We build robots and sell them through integrators, who fit them into paint cells for firms coating furniture frames, housings and machine covers. Their hand sprayers stand in overspray all day, and the coat varies from shift to shift. They need a floor-standing six-axis painting robot, complete with an automatic lance gun and a guided process hose, that reaches round and into work hanging from a conveyor.

The arm runs two shifts a day in paint mist. It must hold its pose when power fails. Integrators service it on site with ordinary tools, so motors must change and grease be renewed without taking the arm down. After a runaway, the part that gives way should be cheap and quick to replace. Price matters, but a stopped line costs the user more: this is an upper-middle product.

The cell fixes some interfaces. The tool face follows ISO 9409-1-50-4-M6. The process conduit is 66 mm across. One power and one signal cable arrive from the control cabinet in size 10B rectangular hoods. The floor takes M20 anchors.

| Need | Target or limit |
|---|---|
| Payload | 20 kg, centred up to 100 mm ahead of the tool face and 80 mm off its axis |
| Reach, vertical axis to wrist centre | at least 1,700 mm |
| Wrist height, 1.2 m out from the vertical axis | 0.4 to 2.2 m above the floor |
| Swing about the vertical axis | at least 300°, at 140°/s or more |
| Speed of each wrist axis | at least 300°/s |
| Repeatability at the tool face | ±0.5 mm |
| Foot on the floor | within 700 mm square |
| Mass, complete | at most 450 kg |
| Protection | IP 54 |
| Motor supply | 200 V |
| Volume | 300 a year |

The designer's answer:

**What the payload does at each joint**

The wrist sets the first loads. With 100 mm from the tilt axis to the tool face, the payload's centre lies up to 215 mm from that axis, so J4 and J5 each hold 20 × 9.81 × 0.215 = 42 N m. J6 holds 20 × 9.81 × 0.08 = 16 N m.

I estimate 32 kg for the lower arm, 28 for the elbow, 13 for the forearm and 4 for the tilting body. Stretched level, J3 holds 9.81 × (13 × 0.6 + 4 × 0.97 + 20 × 1.18) = 350 N m. J2 holds 9.81 × (32 × 0.4 + 28 × 0.77 + 13 × 1.37 + 4 × 1.74 + 20 × 1.95) = 960 N m. J1 carries no weight in its turning direction, but has about 165 kg m² to swing.

**Reach and height**

The shoulder stands 150 mm ahead of J1. A 770 mm lower arm and a 960 mm forearm, set 100 mm above the elbow axis, reach 150 + 770 + 965 = 1,885 mm. At the required 1,700 mm, level with the shoulder, the elbow is still bent by more than 50°, so the gun can be steered there; a fully straight arm can't move outward.

Standing on the floor, the shoulder would be 525 mm up, and the wrist would reach only 1.9 m high at 1.2 m out. A 700 mm pedestal raises that to 2.6 m and still lets the wrist down to the required 0.4 m.

**An arm hung on one side**

A forked shoulder would share the load between two bearings, but it would put the lower arm in the middle plane, where the elbow's gearbox would strike it as the forearm folds back. I hang the lower arm on one side of the turret and keep the forearm in the middle plane, so the gearbox turns beside the arm. The price is twist: J1's peak of 2,450 N m can go through the lower arm.

That decides its section, 164 mm wide at the waist and 87 deep with 10 mm walls. As a closed box it sees 2,450,000 / (2 × 154 × 77 × 10) = 10 MPa of shear. An open channel with the same walls would see about 240 MPa, above the 165 MPa yield of A356-T6. The back therefore stays closed except for a window at each hub, a hand hole and the cable entry. The hand hole's edge is the worst place, at an estimated 97 MPa. That is below yield, but under long reversed loading A356-T6 bears only about 60 MPa, and J1 starts and stops all day. The edge needs a thicker rim, to be calculated and then tested.

**Drives for the three large joints**

J1 to J3 use cycloidal reducers, whose main bearings also carry the links. J1 and J2 each have a 2.5 kW, 11 N m motor of the same type.

- J1's ratio is 134. Its reducer limits it to 980 N m, which reaches 165°/s in about half a second; the peak does it in 0.2 s.
- J2 gives 11 × 111 × 0.85 = 1,040 N m, rated at 1,030. That is 7% above the 960 N m, which rests on estimated masses and leaves out the conduit. I have left out a balancing spring, which would be one more thing to service; whether J2 can do without it isn't shown yet.
- J3's motor gives 4.2 × 117 × 0.85 = 418 N m; the reducer is rated for 412, against 350.

J1 and J3 are hollow, with the motor set beside the axis on a spur stage, so the harness passes through the middle. J2 has its motor on the axis and a solid reducer. The harness goes round it in a sleeved 500 mm loop.

**A wrist of plain spur gears**

J5's motor could sit at the elbow and drive through the forearm, but its shaft would take the harness's way through J4. I lay a 400 W motor crosswise in the widened forearm, 163 mm behind the tilt axis. All shafts are then parallel, and three spur stages of ratio 62 fit in one cheek. A bevel or hypoid pair would need its mounting distances set at every build.

J5 gives 70 N m and J4, with two spur stages of ratio 53, gives 62, both against 42. J4 turns in one crossed-roller bearing, 70 × 100 × 13 mm, which takes the forearm's tipping moment without a second bearing further along. J6 has a 200 W motor inside the tilting body and a 50:1 strain-wave unit, giving 21 N m against 16.

J5's last gear drives the tilting body by friction, under nine M6 screws of class 12.9: 9 × 11.6 kN × 0.10 × 19 mm = 198 N m, against a 130 N m peak. Dowels alone would let their clearance become play.

Play is held by lapping the gears in pairs to 0.02 mm a mesh, with 0.09 mm at the motor pinion. Referred to J5, that is 0.34 + 0.11 + 0.21 = 0.66 mrad, or 0.07 mm at the tool face.

**Iron below, aluminium above**

At 300 a year, sand casting pays for its patterns, and cores give closed boxes that a die-casting tool couldn't release. Base and turret are grey iron, for stiffness where mass costs the drives little. The cast links beyond the shoulder are A356: iron is 2.7 times as dense, and J2 has only 70 N m to spare. The castings have draft, bosses and machining stock at each seat. The foundry brings the aluminium links to T6 before they are machined.

The pedestal is welded from S235 plate and 250 mm square tube, because flat plates and a tube need no pattern. Gears are 16MnCr5, hobbed and case-hardened, with their fits ground. The wrist's are then lapped in pairs and washed, and each pair stays together until it is built in. Covers and lids without shape are laser-cut sheet.

J2's peak, with about 2 kN of side force at 1.2 m, puts 5.1 kN m into the floor. Over the 510 mm between the outer anchor pairs, that is 5 kN an anchor. The 600 mm floor plate gives this spread inside the permitted 700.

**What gives way in a runaway**

A conical pin in the turret meets a laser-cut block on the base 1.5° past J1's travel. The block's tip is mild steel: it begins to yield at about 27 × 20 × 130 = 70 kN and shears at 27 × 20 × 208 = 112 kN. The pin is tempered steel and should survive that; a block from stronger S235 could bend it. The two dowels that hold the block sideways are unhardened and shear before the tip, at about 2 × 79 × 208 = 33 kN; at 152 mm from the axis, 27 kN already makes the hand hole's edge yield. A weaker tip would only let the arm through: at 165°/s it brings 165 × 2.88² / 2 = 684 J, and a stop that yields below 27 kN, against J1's 16 kN push, needs at least 684 / (27 − 16) = 62 mm to take that. A trailing stop with a renewable crush piece of such a stroke must take the block's place, and be tested. Two screws release the block. J2 and J3 end on urethane buffers, J5 on a pin in a groove of its last gear.

**Cables, hose and gun**

The power socket takes a modular insert with 40 A contacts for J1 and J2, whose motors draw 13 A rated. Lined clips hold the harness on both sides of J1 to J4; grommets and bungs close the castings round it. The 66 mm conduit stays outside, in clamps on two posts. The gun's bent bracket is centred by a spigot and clocked by a dowel, so a gun taken off with its bracket returns to its place.

**Building and servicing it**

Assembly climbs from the pedestal: base with J1 reducer, turret, J2 reducer and lower arm, elbow, forearm, wrist. The harness is drawn in before the J1 motor, which stands in front of a clip. Gear rooms from J1 to J5 each have a grease port and a vent. J6's strain-wave unit has none: with the gun off, eight M4 screws release it for fresh grease while the arm stays up. Every motor plugs in and has a brake. A motor taken off takes its brake along, so J2 to J5 must first lie where their weight holds them. The gun comes off on its bracket, and the conduit out of its clamps. For J2, J1 stands at zero, where the elbow clears the corners of the pedestal's top plate. The lower arm goes to the front end of its travel with the forearm level, and the brake is released until the arm lies on its buffer, 2.5° further on. There the weight presses it down with 9.81 × (32 × 0.12 + 28 × 0.23 + 13 × 0.83 + 4 × 1.20) = 250 N m, or 1.4 kN at the buffer's 180 mm. For J3 to J5, the lower arm leans 45° forward and the forearm hangs at its lowest point, with a strap to the pedestal against swinging. A joint whose motor has failed can't drive to its rest: a hoist must take the arm's weight in a sling before that brake is released, and let it down.

**Check against the brief**

- Payload: to be tested. Rated torque covers it at every joint, but J2 has only 7% in hand before the conduit's weight is added. Links and conduit must be weighed; if they take J2 past 1,030 N m, it needs a balancing spring or a larger drive.
- Reach: to be tested with the conduit fitted; the arm itself gives 1,885 mm.
- Wrist height: to be tested with the conduit fitted; the arm itself covers below 0.4 m to 2.6 m at 1.2 m out.
- Swing: to be tested with the conduit fitted; the arm itself gives 340° at 165°/s.
- Wrist speeds: met, 350, 340 and 520°/s against 300.
- Repeatability: to be tested.
- Foot: met, 600 mm square.
- Mass: met by estimate, 380 kg against 450.
- IP 54: to be tested.
- Supply: met, 200 V motors.
- Holding without power: to be tested. Each motor order states its brake's torque, with margin for the conduit and wear: J2 needs 960 / 111 = 8.6 N m and has 16, J3 needs 350 / 117 = 3.0 and has 4.5, J4 needs 42 / 53 = 0.8 and has 1.3, as has J5, and J6 needs 16 / 50 = 0.32 and has 0.6.
- Replaceable part after a runaway: to be tested at J2 and J3; missed at J1, where the lower arm yields first, at J5, whose stop pin is inside the gear room, and at J4 and J6, which only the controller limits. J5 needs its stop outside, J4 and J6 trailing stops with renewable dogs.
- Service on site: to be tested, with J2 to J5 each laid to rest before its motor comes off, also by hoist as for a failed motor.
- Life in two shifts a day: to be tested, once the lower arm's hand hole has its thicker rim.
- Cell interfaces: met, with the ISO tool face, 66 mm clamps, 10B sockets and 22 mm holes for the anchors.
- Price at 300 a year: not costed.

Three more weak spots remain. The conduit is too short for the whole travel of the axes, so each cell must set limits within its slack. It must be lengthened to follow all the motion the brief asks, which eats into J2's margin. The arm has no explosion protection, so it can't work in a flammable solvent zone. For solvent paint its electrics need purged, pressurised housings, still to be worked out. The brakes release in three groups, not singly. J1 shares its feed with the wrist, because on J2's feed, freeing someone from J1 would drop the whole arm. It still lets the tool sag, so each brake needs its own feed. The power socket is full, but the signal socket has free contacts.

Every miss and weak spot above must be put right before release; only the purged housings can wait, until the first solvent work, and then only if the first cells spray no solvent paint. The brief doesn't say, and the client has still to answer. None of these changes is in the model yet: it still has J1's rigid block, J5's inner stop pin and the short conduit, and lacks the hand hole's thicker rim, the trailing stops at J1, J4 and J6, the single brake feeds and the purged housings.

design.py (build123d, millimetres) builds the pieces and their assembly, and ends with product, the parts list, where each made piece names the folder of its shop programs. Its other words: bodies: what moves as one, the first standing still; joins: how the copies of a body hold; joints: a tree, each at 0 in the pose drawn; couples: gears, screws, belts and cables; cables: drawn only; order: each copy with the way it comes from, and how far; show: about six seconds of the product at work; stands: false if it is held, hung or bolted down; mounted: what a wall, door or bench holds; yearly: how many are made in a year; spec: the ratings, loads, sizes and flows of such a product; drives: what moves each axis; tools: tool points with their payload; unit: two parts of one bought reducer or screw; harnesses: wires and cables with their ends, holds and runs, cut to length; tolerances: datums, sizes and fits that matter, by piece. Part 1 of 4:

FILE: design.py
"""Six-axis painting robot on its pedestal, with lance gun and process hose."""
import math
from dataclasses import dataclass
from functools import cache

from build123d import *


# ---------------------------------------------------------------- axes and pose
PEDESTAL_H = 700
SHOULDER = (150, 525)
LOWER_ARM, ELBOW_UP, FOREARM, FLANGE_OUT = 770, 100, 960, 100
POSE = {"J1": -60, "J2": 1, "J3": 48.5, "J4": 93, "J5": 56, "J6": 40}
TRAVEL = {"J1": (-170, 170), "J2": (-90, 160), "J3": (-200, 70), "J4": (-200, 200), "J5": (-140, 140), "J6": (-450, 450)}
CENTRE, ELBOW, ROLL, WRIST = (0, 0), (0, LOWER_ARM), (0, ELBOW_UP), (FOREARM, 0)

# Link frames: x forward, y to the robot's left, z up while all axes stand at zero.
F0 = Pos(0, 0, PEDESTAL_H) * Rot(0, 0, 90)
F1 = F0 * Rot(0, 0, POSE["J1"])
F2 = F1 * Pos(SHOULDER[0], 0, SHOULDER[1]) * Rot(0, POSE["J2"], 0)
F3 = F2 * Pos(0, 0, LOWER_ARM) * Rot(0, POSE["J3"], 0)
F4 = F3 * Pos(0, 0, ELBOW_UP) * Rot(POSE["J4"], 0, 0)
F5 = F4 * Pos(FOREARM, 0, 0) * Rot(0, POSE["J5"], 0)
F6 = F5 * Pos(FLANGE_OUT, 0, 0) * Rot(POSE["J6"], 0, 0)
LINKS = {"base": F0, "turret": F1, "lower arm": F2, "elbow": F3, "forearm": F4, "wrist": F5, "flange": F6}

# ---------------------------------------------------------------- standards
PITCH = {3: 0.5, 4: 0.7, 5: 0.8, 6: 1, 8: 1.25, 10: 1.5, 12: 1.75, 16: 2}
CLEARANCE = {3: 3.4, 4: 4.5, 5: 5.5, 6: 6.6, 8: 9, 10: 11, 12: 13.5, 16: 17.5}
COUNTERBORE = {3: 6.5, 4: 8, 5: 10, 6: 12, 8: 15, 10: 18, 12: 22, 16: 34}
HEAD = {3: (5.5, 2.5), 4: (7, 3), 5: (8.5, 4), 6: (10, 5), 8: (13, 6), 10: (16, 8), 12: (18, 10), 16: (24, 14)}  # ISO 4762
DRILL_POINT = 140
PLAY, PILOT_PLAY, BOND, PRESS, TUBE_PRESS, LEAD_IN = 0.04, 0.15, 0.02, 0.02, 0.06, 0.5
EDGE_BREAK = 0.4  # on the open cut rims of pieces too large to tumble; they are drawn square
DOWEL_FLOAT, DOWEL_PLAY = 1, 0.01  # a cover has a hole for its first dowel and a slot for its second: the room each way along and across it
STOCK, DRAFT = 3, math.tan(math.radians(1.2))
# What comes off each tooth. The wrist's gears are picked in sets to the measured centres, and lapped in pairs once they are hardened and their fits ground
BACKLASH, WRIST_BACKLASH = 0.08, 0.01
GREASE_PORT = (10, 1)  # M10 x 1; each gear room has a port to fill it by and a vent for the old grease


# ---------------------------------------------------------------- features
# A place is a level along an axis and a spot across it: (y, z) for x, (x, z) for y, (x, y) for z.
def point(axis, level, spot=CENTRE):
    u, v = spot
    return Vector({"x": (level, u, v), "y": (u, level, v), "z": (u, v, level)}[axis[-1]])


def sign(axis):
    return -1 if axis[0] == "-" else 1


def opposite(axis):
    return axis[-1] if sign(axis) < 0 else "-" + axis


def seat(axis, level, spot=CENTRE, spin=0):
    """Where a piece stands whose own z points along the axis."""
    across = (0, 1, 0) if axis[-1] == "x" else (1, 0, 0)
    return Plane(point(axis, level, spot), across, point(axis, sign(axis))).location * Rot(0, 0, spin)


def polar(radius, angle, centre=CENTRE):
    return centre[0] + radius * math.cos(math.radians(angle)), centre[1] + radius * math.sin(math.radians(angle))


def circle_of(count, pcd, centre=CENTRE, first=0):
    return [polar(pcd / 2, first + 360 * k / count, centre) for k in range(count)]


def grid(width, height, centre=CENTRE):
    return [(centre[0] + a * width / 2, centre[1] + b * height / 2) for a, b in ((-1, -1), (1, -1), (1, 1), (-1, 1))]


def oblong(u0, u1, v0, v1, r):
    """An outline is a list of arcs (centre, radius; hollow if negative), anticlockwise, joined by tangents."""
    return [(u0 + r, v0 + r, r), (u1 - r, v0 + r, r), (u1 - r, v1 - r, r), (u0 + r, v1 - r, r)]


def arcs_of(outline, inset=0):
    """Start, middle, end and radius of each arc of an outline."""
    normals = []
    for (u0, v0, r0), (u1, v1, r1) in zip(outline, outline[1:] + outline[:1]):
        normals.append(math.degrees(math.atan2(v1 - v0, u1 - u0) - math.acos((r0 - r1) / math.hypot(u1 - u0, v1 - v0))))
    arcs = []
    for k, (u, v, r) in enumerate(outline):
        first = normals[k - 1]
        turn = (normals[k] - first) % 360 - (360 if r < 0 else 0)
        radius = r - inset if r < 0 else max(r - inset, min(r, 3))
        centre = polar((r - inset - radius) / math.cos(math.radians(turn / 2)), first + turn / 2, (u, v))
        arcs.append((*(polar(radius, first + turn * part, centre) for part in (0, 0.5, 1)), radius))
    return arcs


def sketch(outline, axis, level, inset=0):
    arcs = [[point(axis, level, spot) for spot in arc[:3]] for arc in arcs_of(outline, inset)]
    edges = []
    for arc, following in zip(arcs, arcs[1:] + arcs[:1]):
        edges += [Edge.make_three_point_arc(*arc), Edge.make_line(arc[2], following[0])]
    return Face(Wire(edges))


def polygon(corners, axis, level):
    return Face(Wire.make_polygon([point(axis, level, spot) for spot in corners]))


def slab(outline, axis, start, end, inset=0):
    face = polygon(outline, axis, start) if len(outline[0]) == 2 else sketch(outline, axis, start, inset)
    return Solid.extrude(face, point(axis, end - start))


def block(x0, x1, y0, y1, z0, z1):
    return Solid.make_box(x1 - x0, y1 - y0, z1 - z0, Plane((x0, y0, z0)))


def tiers(outline, axis, *levels, rounds=None):
    """A ruled loft through (level, inset) or (level, inset, other outline); rounds: the edge radius at a level."""
    solid = Solid.make_loft([sketch(other[0] if other else outline, axis, level, inset).outer_wire() for level, inset, *other in levels], True)
    way = point(axis, 1)
    for level, radius in (rounds or {}).items():
        solid = solid.fillet(radius, [e for e in solid.edges() if all(abs((e @ t).dot(way) - level) < 0.001 for t in (0, 0.5, 1))])
    return solid


def drafted(outline, axis, tip, root, edge=0):
    """A boss that has its outline at the tip and grows by the draft toward its root."""
    return tiers(outline, axis, (tip, 0), (root, -abs(root - tip) * DRAFT), rounds={tip: edge} if edge else None)


def half_section(profile, axis="z", spot=CENTRE):
    return Face(Wire.make_polygon([point(axis, level, (spot[0] + d / 2, spot[1])) for d, level in profile]))


def turned(profile, axis="z", spot=CENTRE):
    """A body of revolution from (diameter, level) corners."""
    return Solid.revolve(half_section(profile, axis, spot), 360, Axis(point(axis, 0, spot), point(axis, 1)))


def steps(start, *lands, bore=0):
    """The profile of a stepped shaft: each land is (diameter, the level where it ends)."""
    profile = [(bore, start)]
    for d, end in lands:
        profile += [(d, profile[-1][1]), (d, end)]
    return profile + [(bore, profile[-1][1])]


def chamfered(profile, size=LEAD_IN, but=()):
    """The profile with every outside corner broken, but for those at the levels named."""
    area = sum(a[0] * b[1] - a[1] * b[0] for a, b in zip(profile, profile[1:] + profile[:1]))
    corners, out = [Vector(d / 2, level) for d, level in profile], []
    for before, corner, after in zip(corners[-1:] + corners, corners, corners[1:] + corners[:1]):
        back, on = (before - corner).normalized(), (after - corner).normalized()
        outside = corner.X > 0 and corner.Y not in but and on.cross(back).Z * math.copysign(1, area) > 0.99
        out += [corner + back * size, corner + on * size] if outside else [corner]
    return [(round(2 * p.X, 4), round(p.Y, 4)) for p in out]


def ring_profile(bore, outside, width, edge=0.3):
    return chamfered(steps(0, (outside, width), bore=bore), edge)


def rod(d, axis, start, end, spot=CENTRE):
    return turned(steps(start, (d, end)), axis, spot)


def boss(d, axis, tip, root, spot=CENTRE):
    return turned([(0, tip), (d, tip), (d + 2 * abs(root - tip) * DRAFT, root), (0, root)], axis, spot)


def pip(axis, face, spot):
    """A low round pad, or dent, on a cast face."""
    top, root = face + sign(axis), face - sign(axis)
    return turned([(0, top), (14, top), (20, root), (0, root)], axis, spot)


def cut(*solids):
    add(list(solids), mode=Mode.SUBTRACT)


@dataclass
class Bore:
    """A flat-bottomed bore with a lead-in; its mouth faces along the axis."""
    d: float
    axis: str
    mouth: float
    floor: float
    spot: tuple = CENTRE
    lead_in: float = LEAD_IN

    def solid(self):
        lip = [(self.d + 2 * self.lead_in, self.mouth)] if self.lead_in else []
        wall = [(self.d, self.mouth - sign(self.axis) * self.lead_in), (self.d, self.floor)]
        return turned([(0, self.mouth), *lip, *wall, (0, self.floor)], self.axis, self.spot)


@dataclass
class Holes:
    """Drilled holes whose mouths face along the axis; with a pitch they are tapped to that depth and drilled deeper."""
    d: float
    axis: str
    mouth: float
    depth: float
    spots: list
    pitch: float = 0

    @property
    def drill(self):
        return round(self.d - self.pitch, 2)

    @property
    def drill_depth(self):
        return self.depth + 2 * self.pitch

    def solids(self):
        tip = self.drill_depth + self.drill / 2 / math.tan(math.radians(DRILL_POINT / 2))
        core = [(self.drill, self.depth), (self.drill, self.drill_depth)] if self.pitch else []
        profile = [(0, 0), (self.d, 0), (self.d, self.depth), *core, (0, tip)]
        return [turned([(d, self.mouth - sign(self.axis) * down) for d, down in profile], self.axis, spot) for spot in self.spots]


SCREWED = []


@dataclass(eq=False)
class Screws:
    """A set of socket screws. Their heads face along the axis and bear at `head`; their threads begin at `face`."""
    body: str
    d: int
    length: int
    axis: str
    head: float
    face: float
    spots: list
    frame: Location = None

    def __post_init__(self):
        self.size = f"M{self.d}x{self.length}"
        before = sum(len(other.spots) for other in SCREWED if other.size == self.size)
        self.names = [f"Screw {self.size}-{before + k + 1}" for k in range(len(self.spots))]
        self.frame = LINKS[self.body] if self.frame is None else self.frame
        SCREWED.append(self)

    def tapped(self, through=0):
        grip = through or self.length - abs(self.head - self.face)
        return Holes(self.d, self.axis, self.face, grip + 2 * PITCH[self.d], self.spots, PITCH[self.d])

    def clear(self):
        return Holes(CLEARANCE[self.d], self.axis, self.head, abs(self.head - self.face) + 0.5, self.spots)

    def clear_from_face(self, stock=0):
        return Holes(CLEARANCE[self.d], opposite(self.axis), self.face, abs(self.head - self.face) + stock + 0.5, self.spots)

    def sunk(self, depth, d=0):
        return [Bore(d or COUNTERBORE[self.d], self.axis, self.head + sign(self.axis) * depth, self.head, spot, 0) for spot in self.spots]


def machine(*features):
    cut(*(solid for f in features for solid in (f.solids() if isinstance(f, Holes) else [f.solid()])))


def spot_face(d, axis, level, spot=CENTRE, stock=STOCK):
    return Bore(d, axis, level + sign(axis) * (stock + 1), level, spot, 0)


def dowel_holes(size, axis, face, spots, play=0):
    return Holes(size[0] + play, axis, face, size[1] / 2 + 1, spots)


def dowel_slot(size, axis, face, spots):
    """Outline, axis, mouth and floor of the slot for the second of two dowels; it points at the first."""
    (u0, v0), (u1, v1) = spots
    angle = math.degrees(math.atan2(v1 - v0, u1 - u0))
    outline = [(*polar(side * DOWEL_FLOAT, angle, spots[1]), size[0] / 2 + DOWEL_PLAY) for side in (-1, 1)]
    return outline, axis, face, face - sign(axis) * dowel_holes(size, axis, face, spots).depth


def zero_mark(axis, face, spot):
    """A witness hole. The two of a joint are in line when its axis stands at zero."""
    return Holes(3, axis, face + sign(axis), 4, [spot])


def grease_port(axis, mouth, depth, spot):
    return Holes(GREASE_PORT[0], axis, mouth, depth, [spot], GREASE_PORT[1])


@dataclass
class Gear:
    """Involute spur teeth of 20 degrees; a tooth is centred on the first cross axis."""
    module: float
    teeth: int
    shift: float = 0
    backlash: float = WRIST_BACKLASH

    @property
    def tip(self):
        return self.module * (self.teeth + 2 + 2 * self.shift)

    def sketch(self, level, axis="z"):
        pressure, pitch_r = math.radians(20), self.module * self.teeth / 2
        base_r, tip_r = pitch_r * math.cos(pressure), self.tip / 2
        root_r = tip_r - 2.25 * self.module
        at_base = (math.pi / 2 + 2 * self.shift * math.tan(pressure) - self.backlash / self.module) / self.teeth + math.tan(pressure) - pressure
        foot_r = max(base_r, root_r)
        flank = [foot_r + (tip_r - foot_r) * (k / 5) ** 2 for k in range(6)]

        def on_flank(r, tooth, side):
            roll = math.acos(min(base_r / r, 1))
            return point(axis, level, polar(r, 360 * tooth / self.teeth + side * math.degrees(at_base - math.tan(roll) + roll)))

        edges = []
        for k in range(self.teeth):
            for side in (-1, 1):
                edges.append(Edge.make_spline([on_flank(r, k, side) for r in flank]))
                if root_r < base_r:
                    edges.append(Edge.make_line(on_flank(root_r, k, side), on_flank(base_r, k, side)))
            edges.append(Edge.make_line(on_flank(tip_r, k, -1), on_flank(tip_r, k, 1)))
            edges.append(Edge.make_line(on_flank(root_r, k, 1), on_flank(root_r, k + 1, -1)))
        return Face(Wire(edges))


def apart(a, b):
    return a.module * (a.teeth + b.teeth) / 2


def meshed(place, gear, mate_place, mate):
    """The place turned about its own z until the gear's teeth fall into the gaps of its mate."""
    here, there = (place.inverse() * mate_place).position, (mate_place.inverse() * place).position
    same_way = round(place.z_axis.direction.dot(mate_place.z_axis.direction))
    rolled = same_way * math.degrees(math.atan2(there.Y, there.X)) * mate.teeth
    return place * Rot(0, 0, math.degrees(math.atan2(here.Y, here.X)) + (180 + rolled) / gear.teeth)


# ---------------------------------------------------------------- motors, gears and bearings
@dataclass
class Motor:
    side: float
    pcd: float
    pilot: float
    screw: int
    flange: float
    length: float
    cap_d: float
    cap_length: float
    shaft_d: float
    shoulder: float
    shaft_length: float
    key: int = 0
    outlet: float = 16

    def screws(self, body, length, axis, face, spot):
        return Screws(body, self.screw, length, axis, face + sign(axis) * self.flange, face, circle_of(4, self.pcd, spot, 45))

    def recess(self, axis, face, spot):
        return Bore(self.pilot, axis, face, face - sign(axis) * (PILOT_H + 0.5), spot)

    @property
    def o_ring(self):
        return self.pilot + (4 if self.key else 2)

    @property
    def power_socket(self):
        return self.side / 2 + SOCKET_H, 0, self.outlet - self.length

    @property
    def signal_socket(self):
        return self.cap_d / 2 + SOCKET_H, 0, -self.length - self.cap_length / 2 + 2


PILOT_H, SOCKET_H = 3, 4
LARGE_MOTOR = Motor(130, 145, 110, 8, 12, 150, 90, 40, 22, 29, 62, key=6)
ELBOW_MOTOR = Motor(90, 100, 80, 6, 9, 115, 76, 34, 14, 12, 33, key=5)
WRIST_MOTOR = Motor(60, 70, 50, 5, 6, 85, 50, 27, 10, 3.5, 14)
FLANGE_MOTOR = Motor(60, 70, 50, 4, 8, 78, 50, 27, 8, 3.5, 18, outlet=30)
KEYS, COUNTER_KEY = {6: 28, 5: 16, 4: 8}, 4  # DIN 6885 width: length
PIN_D, PIN_AT = 3, 9
SHAFT_FLAT = 3.3

J1_PINION, J1_CENTRE = Gear(1.5, 28, backlash=BACKLASH), Gear(1.5, 102, backlash=BACKLASH)
J3_PINION, J3_CENTRE = Gear(1.25, 24, backlash=BACKLASH), Gear(1.25, 86, backlash=BACKLASH)
WRIST_PINION = Gear(0.8, 17, backlash=BACKLASH)  # its teeth leave room for the play of the motor's pilot and the run-out of its shaft
J4_WHEEL, J4_PINION, J4_GEAR = Gear(0.8, 92), Gear(1, 14, 0.3), Gear(1, 136, -0.3)
J5_WHEEL_1, J5_PINION_1, J5_WHEEL_2, J5_PINION_2, J5_GEAR = Gear(0.8, 70), Gear(1.25, 20), Gear(1.25, 70), Gear(1.5, 18), Gear(1.5, 78)
J1_RATIO, J2_RATIO, J3_RATIO, J6_RATIO = 36.75, 111, 32.54, 50
J1_PINION_TEETH, J3_PINION_TEETH, WRIST_PINION_TEETH = (51, 67), (20, 35), (24, 35)  # from the motor's face
END_WASHER = 3
SHIM, NIP = 0.5, 0.5  # a shim is picked to set each end play; a bearing clamp stands off its face by the nip

COUNTER_BEARING, ROLL_BEARING, TILT_BEARING, CHEEK_BEARING = (9, 24, 7), (70, 100, 13), (50, 65, 7), (25, 37, 7)  # bore, outside, width
PINION_BEARING = (17, 30, 7)  # beside the last pinion of J5
J1_SEAL, TUBE_SEAL, ROLL_SEAL = (60, 75, 8), (35, 47, 7), (80, 92, 7)
J1_BUNG, J4_BUNG = (18, 62, 12), (9, 38, 8)  # they close the cable ways into the base and the forearm
CLIPS = {"large": 17, "medium": 13, "fine": 9, "lead": 4}  # bore of the lined harness clips
CLIP_BAND, CLIP_WIDTH, CLIP_TAB = 2, 12, 9
HOSE_D, POST_LENGTH, POST_D, POST_STUD, CLAMP_EYE = 66, 78, 22, 16, (-36, 48)
POST_RELIEF = (7.6, 3)
POST_THREADS = (-POST_RELIEF[1], POST_LENGTH + POST_RELIEF[1])
HOSE_POST = chamfered(steps(-POST_STUD, (10, POST_THREADS[0]), (POST_RELIEF[0], 0), (POST_D, POST_LENGTH), (POST_RELIEF[0], POST_THREADS[1]), (10, POST_LENGTH + POST_STUD)), 1, but=POST_THREADS)
O_RING, O_RING_GROOVE = 2, 1.6
DOWEL_10 = (10, 24)
GROMMET_HOLE, GROMMET_WALL, GROMMET_LIP, GROMMET_SLANT = 44, 10, 3, 45  # the plugs of the harness pass the hole
GROMMET_EYE = Pos(0, 0, -GROMMET_WALL / 2) * Rot(0, GROMMET_SLANT, 0)


def clip_reach(size):
    return CLIPS[size] / 2 + CLIP_TAB


def clip_rise(size):
    return CLIPS[size] / 2 + CLIP_BAND


# ---------------------------------------------------------------- pedestal
FLOOR_PLATE, FLOOR_T = oblong(-300, 300, -300, 300, 20), 20
ANCHORS, ANCHOR_D, VENT_D = grid(510, 260) + grid(260, 510), 22, 60
TOP_PLATE, TOP_T = oblong(-210, 210, -210, 210, 6), 25
COLUMN_W, COLUMN_WALL, COLUMN_R = 250, 8, 16
COLUMN_H = PEDESTAL_H - FLOOR_T - TOP_T
COLUMN_CORNER = (COLUMN_W / 2 - COLUMN_R) * math.sqrt(2) + COLUMN_R
GUSSET, GUSSET_T = [(0, 0), (165, 0), (16, 598), (0, 615)], 12

# ---------------------------------------------------------------- base
FOOT_HALF, FOOT_H, BASE_TOP, DECK_TOP, DECK_UNDER = 200, 18, 234, 226, 204
DRUM_D, DRUM_TOP_D, DRUM_WALL = 346, 336, 12
BOX_HALF, BOX_TOP, PANEL_X, PANEL_T = 128, 210, -198, 4
PANEL_OUT = PANEL_X - PANEL_T
WINDOW_HALF, WINDOW_SILL, WINDOW_TOP = 108, 26, 184
PANEL = oblong(-114, 114, 2, 207, 4)
PLATE_POCKET, POCKET_TURNS, POCKET_FLOOR = oblong(-30, 30, 138, 178, 7), (-20, 10), -164  # recesses for the rating plates
RIM_HOLES = Holes(8, "z", BASE_TOP, 12, [polar(148, angle) for angle in range(-140, 141, 40)], PITCH[8])  # for the dogs of a zone switch
# Four swivel eyes stand round the folded arm's centre of gravity, and their slings meet above it
LIFTING_HOLES = [Holes(10, axis, sign(axis) * (FOOT_HALF + 1), 21, [(x, FOOT_H / 2 - 1) for x in (-115, 75)], PITCH[10]) for axis in ("-y", "y")]
WASHER_16 = (17, 30, 3)
BASE_SCREWS = Screws("base", 16, 40, "z", FOOT_H - 2 + WASHER_16[2], 0, grid(350, 350))
BASE_SEATS = [Bore(COUNTERBORE[16], "z", FOOT_H + 4, FOOT_H - 2, spot, 0) for spot in BASE_SCREWS.spots]
PANEL_SCREWS = Screws("base", 8, 16, "-x", PANEL_OUT, PANEL_X, grid(190, 184, (0, 104)))
EARTH_SCREW = Screws("base", 6, 16, "-x", PANEL_OUT, PANEL_X, [(3, 17)])
SCREEN_SCREW = Screws("base", 4, 10, "-x", PANEL_OUT, PANEL_OUT, [(-55, 174)])  # earth stud of the encoder screens
SOCKETS, SOCKET_W, SOCKET_HIGH, SOCKET_OUT, SOCKET_IN, HOOD_LENGTH, GLAND_LENGTH = [(50, 135), (50, 60)], 73, 43, 32, 14, 80, 36
SOCKET_CUTOUT, SOCKET_HOLES = (66, 36), grid(83, 32)  # size 10B bulkhead housing
MODULE_PITCH = 14.7  # the upper socket holds a frame of three power modules
SOCKET_SCREWS = Screws("base", 4, 10, "-x", PANEL_OUT - 5, PANEL_OUT, [(y + a, z + b) for y, z in SOCKETS for a, b in SOCKET_HOLES])
BATTERY, BATTERY_W, BATTERY_DEEP, BATTERY_LID, CELL_D, CELL_LENGTH = (-60, 114), 76, 58, 12, 34, 61.5
BATTERY_SCREWS = Screws("base", 4, 12, "-x", PANEL_OUT - 8, PANEL_OUT, circle_of(2, 88, BATTERY))
BATTERY_BOX_SCREWS = Screws("base", 4, 8, "-x", PANEL_OUT - 3, PANEL_OUT, circle_of(2, 88, BATTERY, 90))  # under the lid
CELLS, CELL_FLOOR = grid(35.5, 35.5, BATTERY), PANEL_OUT + BATTERY_DEEP - 3
BREATHER = Holes(12, "-x", PANEL_OUT, PANEL_T + 2, [(-51, 36)], 1)
BOARD_W, BOARD_T, BOARD_X, BOARD_HOLES = 76, 1.6, PANEL_OUT + BATTERY_DEEP + 6, grid(66, 66)
BOARD_SCREWS = Screws("base", 3, 8, "x", BOARD_X + BOARD_T, BOARD_X, [(BATTERY[0] + a, BATTERY[1] + b) for a, b in BOARD_HOLES])
# A lock nut sets the harness post with its flat, and the clip's screw, toward the panel
BASE_POST_AT, BASE_POST_END, BASE_POST_TOP, BASE_POST_FLAT, BASE_POST_FLAT_LENGTH = polar(49, 260), 72, DECK_UNDER - 11, -7, 16
BASE_POST_THREAD = (BASE_POST_TOP + 2.5, DECK_UNDER + 11)
BASE_POST = chamfered(steps(BASE_POST_END, (20, BASE_POST_TOP), (6, BASE_POST_THREAD[0]), (8, BASE_POST_THREAD[1])), 0.8, but=BASE_POST_THREAD[:1])
POST_CLIP_HOLE = Holes(6, "-x", BASE_POST_FLAT, 19, [(0, BASE_POST_END + BASE_POST_FLAT_LENGTH / 2)], PITCH[6])
BASE_CLIP_X = BASE_POST_AT[0] + BASE_POST_FLAT
BASE_CLIP = Screws("base", 6, 12, "-x", BASE_CLIP_X - CLIP_BAND, BASE_CLIP_X, [(BASE_POST_AT[1], POST_CLIP_HOLE.spots[0][1])])
BASE_POST_HOLE, BASE_POST_SEAT = Holes(8, "-z", DECK_UNDER, 13.5, [BASE_POST_AT], PITCH[8]), spot_face(22, "-z", DECK_UNDER, BASE_POST_AT)
# The turret's stop pin meets the block 1.5 degrees past the travel. In a crash the block's soft tip yields and takes the energy; it is then renewed.
STOP_X, STOP_FOOT, STOP_TOP, STOP_HALF, STOP_R, STOP_SLOPE = (-160, -140), 8, 294, 54, 5, math.radians(20)
STOP_SCREWS = Screws("base", 10, 30, "z", BASE_TOP + STOP_FOOT, BASE_TOP, [(sum(STOP_X) / 2, y) for y in (-42, 42)])
STOP_DOWELS = [(sum(STOP_X) / 2, y) for y in (-12, 12)]
STOP_BLOCK_HOLES = dowel_holes(DOWEL_10, "-z", BASE_TOP, STOP_DOWELS, play=0.1)  # the dowels only take shear, and any spare block goes on
STOP_HEEL = STOP_R + 2 * STOP_R / math.cos(STOP_SLOPE) + (STOP_TOP - STOP_SCREWS.head - 2 * STOP_R) * math.tan(STOP_SLOPE)
STOP_BLOCK = [(STOP_HALF - 1, BASE_TOP + 1, 1), (STOP_HALF - 1, STOP_SCREWS.head - 1, 1), (STOP_HEEL, STOP_SCREWS.head + STOP_R, -STOP_R), (STOP_R, STOP_TOP - STOP_R, STOP_R)]
STOP_BLOCK += [(-y, z, r) for y, z, r in STOP_BLOCK[::-1]]

J1_CASE_D, J1_CARRIER_D, J1_HOLLOW, J1_FACE, J1_O_RING = 250, 176, 73, 300, 212
J1_CARRIER_SCREWS = Screws("base", 12, 40, "-z", DECK_UNDER, DECK_TOP, circle_of(9, 142))
J1_TUBE_LANDS = [(84 + TUBE_PRESS, DECK_TOP - 5, DECK_TOP), (J1_SEAL[0], DECK_TOP, 345)]
J1_TUBE = chamfered(steps(J1_TUBE_LANDS[0][1], *(land[::2] for land in J1_TUBE_LANDS), bore=52), 1)
BASE_TOP_BORES = [Bore(270, "z", BASE_TOP, BASE_TOP - 4), Bore(J1_CARRIER_D, "z", BASE_TOP - 4, DECK_TOP), Bore(84, "z", DECK_TOP, DECK_TOP - 5), Bore(58, "z", DECK_TOP - 5, DECK_UNDER - 4)]

# ---------------------------------------------------------------- turret
WALL_IN, PARTING, WALL_OUT, CASE_FACE, RIM_Y = 76, 80, 84, 89, 74  # shared by turret and elbow housing
CASE_END, CARRIER_FACE, ARM_Y = 117, 125, 120
TURRET_UNDER, DISC_R, DISC_TOP, J1_SEAT, J2_SEAT, GEAR_ROOF = 296, 140, 340, 378, 36, 329
RING_R, LEDGE_TOP, LEDGE_X, PORT_Y = 135, 330, -144, -145
J1_MOTOR_AT = polar(apart(J1_PINION, J1_CENTRE), 258)
DISC = [(0, 0, DISC_R), (113, PARTING, 30), (0, 0, DISC_R), (-113, PARTING, 30)]
TURRET_WALL = [(-135, 328, 8), (184, 328, 8), (*SHOULDER, RING_R - 2), (-81, 525, 80), (-153, 384, 8)]
# The J2 boss stands on a solid neck as deep as itself, with a gusset at each side; the back wall only closes the cover
NECK = [(48, 330, 8), (186, 330, 8), (186, 440, 8), (48, 500, 8)]
NECK_GUSSETS = [(40, 70, 490, -26, 382), (170, 194, 450, -58, 348)]  # the two sides and the top; y and z of the toe
TURRET_CABLE_HOLE, TURRET_CABLE_WAY = Bore(GROMMET_HOLE, "y", WALL_OUT, WALL_OUT - GROMMET_WALL - 1, (-100, 432)), 131
J1_CASE_SCREWS = Screws("turret", 10, 55, "z", DISC_TOP - 2, J1_FACE, [polar(116.5, a) for a in (-54, -36, -18, 0, 62, 74, 106, 118, 172, 189, 206)])
J1_MOTOR_SCREWS = LARGE_MOTOR.screws("turret", 25, "z", J1_SEAT, J1_MOTOR_AT)
J2_MOTOR_SCREWS = LARGE_MOTOR.screws("turret", 25, "-y", J2_SEAT, SHOULDER)
J2_CASE_D, J2_SPIGOT, J2_SPIGOT_Y, J2_CARRIER_D = 244, 182, 58, 170
J2_CASE_SCREWS = Screws("turret", 10, 30, "y", CASE_END - 11, CASE_FACE, circle_of(12, 218, SHOULDER, 15))
SHOULDER_COVER_SCREWS = Screws("turret", 6, 20, "y", WALL_OUT - 1, RIM_Y, [(-150, 410), (-130, 573), (20, 618), (206, 396)])
TURRET_POST = 65
TURRET_CLIP = Screws("turret", 6, 12, "-y", RIM_Y - TURRET_POST - CLIP_BAND, RIM_Y - TURRET_POST, [(-clip_reach("large"), 412)])
TURRET_POST_HOLE = Holes(6, "y", WALL_OUT, 15, TURRET_CLIP.spots, PITCH[6])
BUFFER_R, BUFFER_D, BUFFER_H, BUFFER_WEB = 180, 44, 24, 12
J2_LUGS = [polar(BUFFER_R, angle, SHOULDER) for angle in (-64, 214)]
J2_STOPS = [[(*J2_LUGS[0], 14), (122, 345, 30)], [(*J2_LUGS[1], 14), (0, 330, 14)]]  # each lug is the end of a buttress from the disc
STOP_PIN_SEAT, STOP_PIN_D, STOP_PIN_H = Bore(25, "-z", TURRET_UNDER, TURRET_UNDER + 28, (152, 0)), 28, 16  # its cone has the slope of the block
STOP_PIN_SHANK = (STOP_PIN_SEAT.d + 2 * PRESS, 0, 27)
STOP_PIN_TIP = STOP_PIN_D - 2 * (STOP_PIN_H - 3) * math.tan(STOP_SLOPE)
STOP_PIN = chamfered([(0, -STOP_PIN_H), (STOP_PIN_TIP - 2, -STOP_PIN_H), (STOP_PIN_TIP, 1 - STOP_PIN_H), (STOP_PIN_D, -2), (STOP_PIN_D, 0), *steps(0, STOP_PIN_SHANK[::2])[1:]])
SEAT_HOLE = Holes(6, "-y", -163, 10, [(J1_MOTOR_AT[0], 367)], PITCH[6])  # in the front of the J1 motor's seat, for a hose clip
J1_PORT = grease_port("-y", PORT_Y, 29, (J1_MOTOR_AT[0], 338))
J1_VENT, J2_VENT = grease_port("z", DISC_TOP + 1, 15, (-52, 30)), grease_port("-y", J2_SEAT, 24, polar(77, 90, SHOULDER))
VENT_SEAT = spot_face(20, "z", J1_VENT.mouth, J1_VENT.spots[0])
TURRET_UNDER_BORES = [Bore(J1_CASE_D, "-z", TURRET_UNDER, J1_FACE), Bore(162, "-z", J1_FACE, GEAR_ROOF), Bore(J1_SEAL[1], "-z", GEAR_ROOF, GEAR_ROOF + J1_SEAL[2]),
                      Bore(J1_BUNG[1], "-z", GEAR_ROOF + J1_SEAL[2], J1_SEAT + 9)]
# The pinion's room has a floor, so that the face for the reducer's O-ring is whole
J1_PINION_ROOM, J1_PINION_RELIEF = Bore(50, "z", J1_SEAT, J1_FACE + 6, J1_MOTOR_AT, 0), Holes(12, "-z", J1_FACE, 7, [J1_MOTOR_AT])
TURRET_J2_BORES = [Bore(J2_SPIGOT, "y", CASE_FACE, J2_SPIGOT_Y - 0.5, SHOULDER), Bore(LARGE_MOTOR.pilot, "y", J2_SPIGOT_Y - 0.5, J2_SEAT - 4, SHOULDER)]
J2_CASE_SEAT, J2_MOTOR_SEAT, PORT_SEAT = spot_face(2 * RING_R + 6, "y", CASE_FACE, SHOULDER), spot_face(168, "-y", J2_SEAT, SHOULDER), spot_face(24, "-y", PORT_Y, J1_PORT.spots[0])
TURRET_PADS = [spot_face(20, "-y", RIM_Y, spot) for spot in SHOULDER_COVER_SCREWS.spots + TURRET_CLIP.spots]
J1_SEAT_EDGE, FAR_SHELF_Y = -28, 93
FAR_SHELVES = [[(side * x, J1_CASE_SCREWS.head + 6, 6) for x in (22, 68)] for side in (-1, 1)]  # seats of the far case screws
HOSE_PLATE_T, HOSE_HOLE, HOSE_HOLE_D = 12, (30, 335), 80
HOSE_PLATE = [(-236, -40, 10), (-155, -44, 6), (-119, 130, -30), (0, 215, 10), (*HOSE_HOLE, 62), (-120, 300, 30), (-236, 50, 10)]
HOSE_PLATE_SCREWS = Screws("turret", 10, 25, "z", LEDGE_TOP + HOSE_PLATE_T, LEDGE_TOP, [(-162, -34), (-162, 6)])
EYEBOLT = Holes(12, "z", LEDGE_TOP + HOSE_PLATE_T, HOSE_PLATE_T + 3.5, [(-190, 30)], PITCH[12])
PLATE_CLIP = Screws("turret", 6, 12, "z", EYEBOLT.mouth + CLIP_BAND, EYEBOLT.mouth, [(-40, 262), (-180, 145)])

# Shoulder cover: a drafted skirt, a wide bevel and a flat face; open below.
COVER_WALL, SHOULDER_FACE_Y, SHOULDER_BEVEL_Y, SHOULDER_COVER_FOOT = 5.5, -175, -133, 386
SHOULDER_SKIRT = [(-136, 320, 20), (148, 320, 20), (147, 529, 124), (-81, 525, 75)]
SHOULDER_FACE = [(-104, 320, 20), (100, 320, 20), (136, 535, 73), (-73, 517, 50)]
SHOULDER_CROWN = [(0, 0), (0.1, 0.015), (0.2, 0.06), (0.35, 0.17), (0.5, 0.29), (0.65, 0.41), (0.8, 0.54), (0.92, 0.69), (0.98, 0.84), (1, 1)]  # share of the way out, and down
SHOULDER_PIP = (45, 502)
# Button heads blank three holes for hose clips along the rim: the angle on the skirt's large arc, and the way on along its tangent.
RIM_SCREWS, RIM_SCREW_Y, RIM_SCREW_LENGTH = [(-5, 0), (83, 0), (103.4, 80)], 62, 6
RIM_SCREW_HOLE = Holes(5, "z", 0.5, COVER_WALL + 2, [CENTRE], PITCH[5])
RIM_SCREW_PLACES = [Pos(point("y", RIM_SCREW_Y, SHOULDER_SKIRT[2][:2])) * Rot(0, 90 - angle, 0) * Pos(-along, 0, SHOULDER_SKIRT[2][2] + (RIM_SCREW_Y - SHOULDER_BEVEL_Y) * DRAFT)
                    * Rot(math.degrees(math.atan(DRAFT)), 0, 0) for angle, along in RIM_SCREWS]

# ---------------------------------------------------------------- lower arm
ARM = [(0, 0, 134), (682, 322, -600), (232, 594, -150), (52, 682, 50), (*ELBOW, 106)]
ARM += [(-x, z, r) for x, z, r in ARM[3:0:-1]]
ARM_WEB, ARM_PARTING, ARM_BACK, ARM_WALL, HUB_FLOOR, ARM_COVER_T = 123, 196, 210, 10, 150, 6  # depth
ARM_STEP, ELBOW_STEP_R, CORE_HOLES, CORE_HOLE_D = 202, 138, [(0, 245), (0, 554)], 44
HUB_WINDOW_D, HUB_COVER_D = 176, 224
ARM_WINDOWS = [[(0, 460, 42), (0, 480, 42)], [(0, 665, 42), (*ELBOW, 70)]]
ARM_COVER = [(58, 343, 8), (142, 640, -76), (*ELBOW, 94), (-142, 640, -76), (-58, 343, 8)]
ARM_CABLE_HOLE = Bore(GROMMET_HOLE, "y", ARM_BACK, ARM_BACK - GROMMET_WALL - 1, (0, 300))
ARM_PIPS = [(x, z) for _, z in CORE_HOLES for x in (-58, 58)]
J3_CASE_D, J3_SPIGOT, J3_CARRIER_D, J3_HOLLOW = 190, 146, 136, 46
J3_BARREL_D, J3_BARREL_END, J3_CARRIER_FACE, J3_HUB_FLOOR = 156, 141, 149, 172  # the reducer reaches into the arm
WASHER_12, WASHER_10 = (13, 24, 2.5), (10.5, 20, 2)
J2_CARRIER_SCREWS = Screws("lower arm", 12, 45, "y", HUB_FLOOR + WASHER_12[2], CARRIER_FACE, circle_of(9, 130, CENTRE, 10))
J2_WASHER_SEATS = [spot_face(26, "y", HUB_FLOOR, spot) for spot in J2_CARRIER_SCREWS.spots]
J3_CARRIER_SCREWS = Screws("lower arm", 10, 40, "y", J3_HUB_FLOOR + WASHER_10[2], J3_CARRIER_FACE, circle_of(8, 108, ELBOW, 22.5))
J3_WASHER_SEATS = [spot_face(22, "y", J3_HUB_FLOOR, spot) for spot in J3_CARRIER_SCREWS.spots]
CARRIER_DOWELS = [(CARRIER_FACE, [polar(65, 30)]), (J3_CARRIER_FACE, [polar(54, 0, ELBOW)])]
J3_STOP_HALF = 22
HUB_COVER_SCREWS = Screws("lower arm", 6, 16, "y", ARM_BACK + ARM_COVER_T, ARM_BACK, circle_of(6, 202))
ARM_COVER_SCREWS = Screws("lower arm", 6, 16, "y", ARM_BACK + ARM_COVER_T, ARM_BACK, [(x, z) for x in (-54, 54) for z in (350, 480, 610)] + [polar(82, a, ELBOW) for a in (-10, 55, 125, 190)])
ARM_BUFFER_SCREW = Screws("lower arm", 12, 30, "-y", ARM_Y - BUFFER_WEB, ARM_Y, [polar(BUFFER_R, 110)])
SPARE_STOP = Holes(12, "-y", ARM_Y, 20, [polar(BUFFER_R, 70)], PITCH[12])
ARM_OUTER_CLIP = Screws("lower arm", 6, 12, "y", ARM_BACK + CLIP_BAND, ARM_BACK, [(-clip_reach("medium"), 215)])
ARM_INNER_CLIP = Screws("lower arm", 6, 12, "y", 168 + CLIP_BAND, 168, [(-clip_reach("medium"), 440)])
ARM_EARTH_SCREW = Screws("lower arm", 5, 12, "y", ARM_INNER_CLIP.face, ARM_INNER_CLIP.face, [(-15, 500)])
ARM_EARTH_SEAT = spot_face(22, "y", ARM_EARTH_SCREW.face, ARM_EARTH_SCREW.spots[0])
ARM_POST_AT = (20, 500)
J2_PORT = grease_port("y", HUB_FLOOR, HUB_FLOOR - CARRIER_FACE + 2, CENTRE)
ELBOW_HUB_FACE, ARM_CLIP_SEAT, J2_PORT_SEAT = spot_face(204, "-y", ARM_Y, ELBOW), spot_face(22, "y", ARM_INNER_CLIP.face, ARM_INNER_CLIP.spots[0]), spot_face(22, "y", HUB_FLOOR)
J3_TUBE_SEAT = Bore(56, "-y", J3_CARRIER_FACE, J3_CARRIER_FACE + 10, ELBOW)
ARM_BORES = [Bore(J2_CARRIER_D, "-y", ARM_Y, CARRIER_FACE), Bore(J3_BARREL_D + 4, "-y", ARM_Y, J3_BARREL_END + 2, ELBOW), Bore(J3_CARRIER_D, "-y", J3_BARREL_END + 2, J3_CARRIER_FACE, ELBOW), J3_TUBE_SEAT,
             Bore(46, "-y", J3_TUBE_SEAT.floor, J3_HUB_FLOOR + 4, ELBOW), *(Bore(CORE_HOLE_D, "-y", ARM_WEB, ARM_WEB + ARM_WALL + 1, spot) for spot in CORE_HOLES)]
J3_TUBE_LANDS = [(TUBE_SEAL[0], 45, J3_CARRIER_FACE), (J3_TUBE_SEAT.d + TUBE_PRESS, J3_CARRIER_FACE, J3_TUBE_SEAT.floor)]
J3_TUBE = chamfered(steps(J3_TUBE_LANDS[0][1], *(land[::2] for land in J3_TUBE_LANDS), bore=29), 1)

# ---------------------------------------------------------------- elbow
J3_SEAT, J3_GEAR_FLOOR, J4_SEAT, CHAMBER_FLOOR, GEARBOX_FACE, FRONT_FACE, LOBE_FACE = 38, 56, 69, 84, 130, 150, 141
GEARBOX_SIDE, PAD_Y, POST_SEAT = -104, -109, 200
J3_MOTOR_AT = polar(apart(J3_PINION, J3_CENTRE), 167)
J4_COUNTER_AT = polar(apart(J4_PINION, J4_GEAR), 138, ROLL)
J4_MOTOR_AT = polar(apart(WRIST_PINION, J4_WHEEL), 262, J4_COUNTER_AT)
GEARBOX = [(-94, 44, 10), (-42, 24, 12), (PARTING, 18, 9), (PARTING, 192, 9), (*J4_COUNTER_AT, 48)]
CHAMBER = [(*ROLL, 73), (*J4_COUNTER_AT, 40)]
FRONT_PLATE = [*GEARBOX[:2], (42, 24, 12), (77, 52, 12), (77, 150, 12), (44, 182, 12), GEARBOX[-1]]
LOBE_STEP = [(-116, 124), (-14, 206), (-116, 206)]
ELBOW_WALL = [(-77, -44, 60), (0, 0, 98), (60, 188, 10), (-92, 153, 45)]
ELBOW_FACE_Y, ELBOW_COVER_FRONT, ELBOW_COVER_WALL = -121, 61, 4.5
WALL_GROWTH = 0.22 / (RIM_Y - ELBOW_FACE_Y)  # the wall thickens toward the rim, from where it is fed
J3_CASE_SCREWS = Screws("elbow", 8, 35, "y", CASE_END - 9, CASE_FACE, [polar(86, 191 + 24 * k) for k in range(14)])
J3_MOTOR_SCREWS = ELBOW_MOTOR.screws("elbow", 20, "-y", J3_SEAT, J3_MOTOR_AT)
J4_MOTOR_SCREWS = WRIST_MOTOR.screws("elbow", 14, "-x", J4_SEAT, J4_MOTOR_AT)
FRONT_SCREWS = Screws("elbow", 6, 30, "x", FRONT_FACE - 3, GEARBOX_FACE, [(-91, 47), (-40, 25), (40, 25), (77, 54), (77, 146), (42, 180), (-8, 186), (-93, 104)])
FRONT_DOWELS, DOWEL_6 = [(-90, 72), (62, 163)], (6, 16)
FRONT_DOWEL_HOLE, FRONT_DOWEL_SLOT = dowel_holes(DOWEL_6, "-x", GEARBOX_FACE, FRONT_DOWELS[:1]), dowel_slot(DOWEL_6, "-x", GEARBOX_FACE, FRONT_DOWELS)
RETAINER_T, RETAINER_BORE = 7, 90
RETAINER_RIB_D, RETAINER_RIB_END = 114, 114  # the rib keeps the ring from dishing under its screws
RETAINER = chamfered(steps(RETAINER_RIB_END, (RETAINER_RIB_D, GEARBOX_FACE - RETAINER_T), (134, GEARBOX_FACE - NIP), bore=RETAINER_BORE)[:-1]
                     + [(ROLL_BEARING[1], GEARBOX_FACE - NIP), (ROLL_BEARING[1] - 1, GEARBOX_FACE), (RETAINER_BORE, GEARBOX_FACE)])
RETAINER_SCREWS = Screws("elbow", 6, 25, "x", FRONT_FACE - 2, GEARBOX_FACE, circle_of(6, 122, ROLL, 48))
SEAL_WASHER = (6.2, 10, 1)
RETAINER_SEATS = [Bore(COUNTERBORE[6], "x", FRONT_FACE, RETAINER_SCREWS.head - SEAL_WASHER[2], spot, 0) for spot in RETAINER_SCREWS.spots]
ELBOW_COVER_SCREWS = Screws("elbow", 6, 20, "y", WALL_OUT - 1, RIM_Y, [(-129, 84), (-118, 179), (-10, 190)])
TAB_T, TAB_Y = 6, GEARBOX_SIDE - 1
COVER_TAB = [(78, 57, 9), (44, 78, 9)]

TAB_SCREW = Screws("elbow", 6, 16, "-y", TAB_Y - TAB_T, TAB_Y, [COVER_TAB[0][:2]])
FACE_SCREW = Screws("elbow", 6, 16, "-y", ELBOW_FACE_Y + 1, TAB_Y - TAB_T, [COVER_TAB[1][:2]])
PAD_HOLES = Holes(6, "-y", PAD_Y, 7, [(78, z) for z in (96, 138, 180)], PITCH[6])
ELBOW_POST = 45
ELBOW_CLIP = Screws("elbow", 6, 12, "-y", J3_SEAT - ELBOW_POST - CLIP_BAND, J3_SEAT - ELBOW_POST, [(clip_reach("medium"), 48)])
ELBOW_POST_HOLE = Holes(6, "-y", J3_SEAT, 10, ELBOW_CLIP.spots, PITCH[6])
HOSE_POST_HOLE = Holes(10, "z", POST_SEAT, POST_STUD + 3, [(30, 98)], PITCH[10])
# One buffer for each end of the travel meets the arm's pad 3 degrees past it
J3_BUFFER_R, J3_OVERRUN = 120, 3
J3_BUFFER_LEAD = J3_OVERRUN + math.degrees(math.asin((J3_STOP_HALF + BUFFER_D / 2) / J3_BUFFER_R))
J3_BUFFERS = [polar(J3_BUFFER_R, TRAVEL["J3"][1] - 90 + J3_BUFFER_LEAD), polar(J3_BUFFER_R, TRAVEL["J3"][0] - 90 - J3_BUFFER_LEAD)]
ELBOW_BUFFER_SCREWS = Screws("elbow", 12, 30, "y", CASE_FACE + BUFFER_WEB, CASE_FACE, J3_BUFFERS)
J4_PORT, J4_VENT = (grease_port("x", FRONT_FACE, FRONT_FACE - GEARBOX_FACE + 2, polar(68, angle, ROLL)) for angle in (18, 198))
J3_PORT, J3_VENT = (grease_port("-y", J3_SEAT, J3_GEAR_FLOOR - J3_SEAT + 2, spot) for spot in ((0, -46), (44, 10)))
J3_CASE_SEAT, J3_SEAT_FACE = spot_face(J3_CASE_D + 8, "y", CASE_FACE), spot_face(136, "-y", J3_SEAT, J3_MOTOR_AT)
BUFFER_SEATS = [spot_face(30, "y", CASE_FACE, spot) for spot in J3_BUFFERS]
TAB_SEAT, HOSE_POST_SEAT = spot_face(22, "-y", TAB_Y, TAB_SCREW.spots[0]), spot_face(26, "z", POST_SEAT, HOSE_POST_HOLE.spots[0])
ELBOW_DISC_SEATS = [spot_face(20, "-y", J3_SEAT, spot) for spot in ELBOW_CLIP.spots + J3_PORT.spots + J3_VENT.spots]
ELBOW_PADS = [spot_face(20, "-y", RIM_Y, spot) for spot in ELBOW_COVER_SCREWS.spots]
ELBOW_J3_BORES = [Bore(J3_SPIGOT, "y", CASE_FACE, WALL_OUT - 0.5), Bore(116, "y", WALL_OUT - 0.5, J3_GEAR_FLOOR), Bore(TUBE_SEAL[1], "y", J3_GEAR_FLOOR, J3_GEAR_FLOOR - TUBE_SEAL[2]),
                  Bore(38, "y", J3_GEAR_FLOOR - TUBE_SEAL[2], J3_SEAT - 4)]
J3_PINION_ROOM = Bore(36, "-y", J3_SEAT, WALL_OUT, J3_MOTOR_AT, 0)  # it ends short of the face for the reducer's O-ring
J4_COUNTER_FOOT = CHAMBER_FLOOR - COUNTER_BEARING[2]


def counter_seat(axis, mouth, spot, shim=0, tight=PRESS / 2, size=COUNTER_BEARING):
    """The blind seat of a countershaft's bearing, relieved under the inner ring."""
    _, outside, width = size
    floor = mouth - sign(axis) * (width + shim)
    return [Bore(outside - tight, axis, mouth, floor, spot), Bore(outside - 6, axis, floor, floor - sign(axis), spot, 0)]


ELBOW_J4_BORES = [Bore(TUBE_SEAL[1], "x", CHAMBER_FLOOR, CHAMBER_FLOOR - TUBE_SEAL[2], ROLL), Bore(J4_BUNG[1], "x", CHAMBER_FLOOR - TUBE_SEAL[2], 62, ROLL), *counter_seat("x", CHAMBER_FLOOR, J4_COUNTER_AT)]
ELBOW_MOTOR_BORES = [Bore(82, "-x", 62, J4_SEAT, J4_MOTOR_AT, 0), WRIST_MOTOR.recess("-x", J4_SEAT, J4_MOTOR_AT), Bore(18, "-x", J4_SEAT + PILOT_H + 0.5, CHAMBER_FLOOR + 1, J4_MOTOR_AT)]
FRONT_BORES = [Bore(ROLL_BEARING[1], "-x", GEARBOX_FACE, GEARBOX_FACE + ROLL_BEARING[2], ROLL), Bore(ROLL_SEAL[1], "-x", GEARBOX_FACE + ROLL_BEARING[2], FRONT_FACE + 1, ROLL),
               *counter_seat("-x", GEARBOX_FACE, J4_COUNTER_AT, SHIM)]

# ---------------------------------------------------------------- forearm
SPIGOT_END, TUBE_START, THROAT, CHEEK_Y, FORK_Y, GEAR_FLOOR, GEAR_FACE, GEAR_COVER_Y, J5_SEAT = 126, 152, 850, -52, 45, 55, 81, 92, 42
# x, right and left side, half height, fullness (2 is a circle)
FLARE = [(560, -52, 52, 52, 2), (590, -52, 52, 52, 2), (620, -51, 54, 51, 2.1), (650, -50, 60, 49, 2.5), (680, -49, 69, 47, 3), (710, -48, 80, 46, 3.6), (740, -48, 90, 45, 4), (770, -48, 92, 45, 4)]
TUBE_D, TUBE_WALL, CORE_NECK_D, CORE_END = 104, 7, 26, 90
BAY_BOX, BAY_HALF = oblong(650, THROAT - 1, CHEEK_Y - 5, FORK_Y + 3, 6), 47
BAY, MOTOR_SEAT = oblong(664, 838, -36, 36, 11), oblong(664.5, 837.5, -35.5, 35.5, 10.5)
GEAR_STEP_X = 744
THICK_CHEEK = [(760, -39, 14), (*WRIST, 72), (760, 39, 14)]
J5_COUNTER_2_AT = (FOREARM - apart(J5_PINION_2, J5_GEAR), 0)
J5_COUNTER_1_AT = (J5_COUNTER_2_AT[0] - apart(J5_PINION_1, J5_WHEEL_2), 0)
J5_MOTOR_AT = (J5_COUNTER_1_AT[0] - apart(WRIST_PINION, J5_WHEEL_1), 0)
GEAR_ROOM = [(778, -26, 14), (*WRIST, 62.5), (778, 26, 14)]
SPINDLE_END, SPINDLE_TEETH = 76, (105, 121)
SPINDLE = chamfered([(27, SPINDLE_END), (TUBE_SEAL[0], SPINDLE_END), (TUBE_SEAL[0], SPINDLE_TEETH[0]), (J4_GEAR.tip, SPINDLE_TEETH[0]), (J4_GEAR.tip, SPINDLE_TEETH[1]), (80, SPINDLE_TEETH[1]),
                     (80, GEARBOX_FACE), (ROLL_BEARING[0] + PLAY, GEARBOX_FACE), (ROLL_BEARING[0] + PLAY, SPIGOT_END - NIP), (27, SPIGOT_END - NIP)])
SPINDLE_GROOVE = (RETAINER_BORE - 4, RETAINER_RIB_D + 4, RETAINER_RIB_END - 1)  # inside, outside, floor: it clears the retainer's rib
SPINDLE_SCREWS = Screws("forearm", 8, 40, "-x", SPINDLE_TEETH[0], SPIGOT_END, circle_of(8, 52))
SPIGOT_LANDS, ZERO_LUG_Y = [(ROLL_BEARING[0], TUBE_START)], 59
TRACK_RING = (ROLL_BEARING[0] - 2 * PRESS, ROLL_SEAL[0], TUBE_START - GEARBOX_FACE - ROLL_BEARING[2])  # the hardened track of the roll seal
SPIGOT_BORE = Bore(32, "-x", SPIGOT_END, 166)
CHEEK_OUT, CHEEK_ROOF, CHANNEL_FLOOR, LID_T = -79, -74, -62, 2
CHEEK_SCREWS = Screws("forearm", 5, 25, "-y", CHEEK_Y - 15, CHEEK_Y, [(x, z) for x in (662, 735, 830) for z in (-41, 41)])
CHEEK_DOWELS, GEAR_DOWELS, DOWEL_4 = [(800, 41), (700, -41)], [(790, -48), (900, 61)], (4, 12)
CHEEK_DOWEL_HOLE, CHEEK_DOWEL_SLOT = dowel_holes(DOWEL_4, "y", CHEEK_Y, CHEEK_DOWELS[:1]), dowel_slot(DOWEL_4, "y", CHEEK_Y, CHEEK_DOWELS)
GEAR_DOWEL_HOLE, GEAR_DOWEL_SLOT = dowel_holes(DOWEL_4, "-y", GEAR_FACE, GEAR_DOWELS[:1]), dowel_slot(DOWEL_4, "-y", GEAR_FACE, GEAR_DOWELS)
GEAR_COVER_SCREWS = Screws("forearm", 4, 16, "y", GEAR_COVER_Y - 4.5, GEAR_FACE, [(x, s * z) for x, z in ((757, 36), (840, 54.5), (930, 64), polar(67, 45, WRIST)) for s in (-1, 1)])
J5_MOTOR_SCREWS = WRIST_MOTOR.screws("forearm", 12, "-y", J5_SEAT, J5_MOTOR_AT)
FOREARM_CLIP = Screws("forearm", 6, 12, "-y", J5_SEAT - CLIP_BAND, J5_SEAT, [(682, -clip_reach("fine"))])
SCALLOPS = [[(x, z, 5), (x, 1.5 * z, 5)] for x, z in CHEEK_SCREWS.spots]
GEAR_COVER_BEVEL = 3
J5_PORT, J5_VENT = (grease_port("y", GEAR_COVER_Y, GEAR_COVER_Y - GEAR_FACE + 2, spot) for spot in ((780, -20), (1005, 0)))
FORK_BORES = [Bore(TILT_BEARING[1] - PRESS, "-y", FORK_Y, FORK_Y + TILT_BEARING[2], WRIST), Bore(TILT_BEARING[1] - 4, "-y", FORK_Y + TILT_BEARING[2], GEAR_FLOOR + 3, WRIST, 0),
              WRIST_MOTOR.recess("-y", J5_SEAT, J5_MOTOR_AT)]
GEAR_ROOM_BORES = [spot_face(34, "y", GEAR_FLOOR, J5_COUNTER_1_AT, 2), spot_face(J5_WHEEL_2.tip + 4, "y", GEAR_FLOOR, J5_COUNTER_2_AT, 2),
                   *counter_seat("y", GEAR_FLOOR, J5_COUNTER_1_AT), *counter_seat("y", GEAR_FLOOR, J5_COUNTER_2_AT), Bore(18, "y", GEAR_FLOOR + 3, J5_SEAT, J5_MOTOR_AT, 0)]
GEAR_COVER_BORES = [*counter_seat("-y", GEAR_FACE, J5_COUNTER_1_AT, SHIM, tight=0), *counter_seat("-y", GEAR_FACE, J5_COUNTER_2_AT, SHIM, size=PINION_BEARING)]
# The stop of J5: a pin in the gear cover runs in a groove of the last gear, and meets its ends 3 degrees past the travel
J5_STOP_PIN, J5_STOP_R, J5_GROOVE_W, J5_GROOVE_FLOOR, J5_GROOVE_HALF = (10, 18), 44, 12, 71, TRAVEL["J5"][1] + 2
J5_STOP_SEAT = Bore(J5_STOP_PIN[0], "-y", GEAR_FACE, GEAR_FACE + 9, (FOREARM - J5_STOP_R, 0))
THIN_CHEEK = [(660, -37, 10), (*WRIST, 47), (660, 37, 10)]
CHEEK_ROOM = oblong(668, 842, -35, 35, 11)
CHANNEL = [(834, -14, 9), (*WRIST, 21), (834, 14, 9)]
CHANNEL_LAP = 11
CHANNEL_SCREWS = Screws("forearm", 3, 8, "-y", CHEEK_OUT - LID_T, CHEEK_OUT, [(x, s * z) for x, z in ((858, 28), (962, 26.5)) for s in (-1, 1)])
LEAD_CLIPS = Screws("forearm", 6, 12, "-y", CHANNEL_FLOOR - CLIP_BAND, CHANNEL_FLOOR, [(858, 0), (874, 0)])
PLUG_CLIPS = Screws("forearm", 6, 10, "y", CHEEK_ROOF + 10 + CLIP_BAND, CHEEK_ROOF + 10, [(738, 9), (738, -9)])  # they hold the two plug pairs of J6
PLUG_CLIP_SEATS = [spot_face(16, "y", PLUG_CLIPS.face, spot) for spot in PLUG_CLIPS.spots]
CHEEK_SEAT = CHEEK_Y - CHEEK_BEARING[2] - SHIM
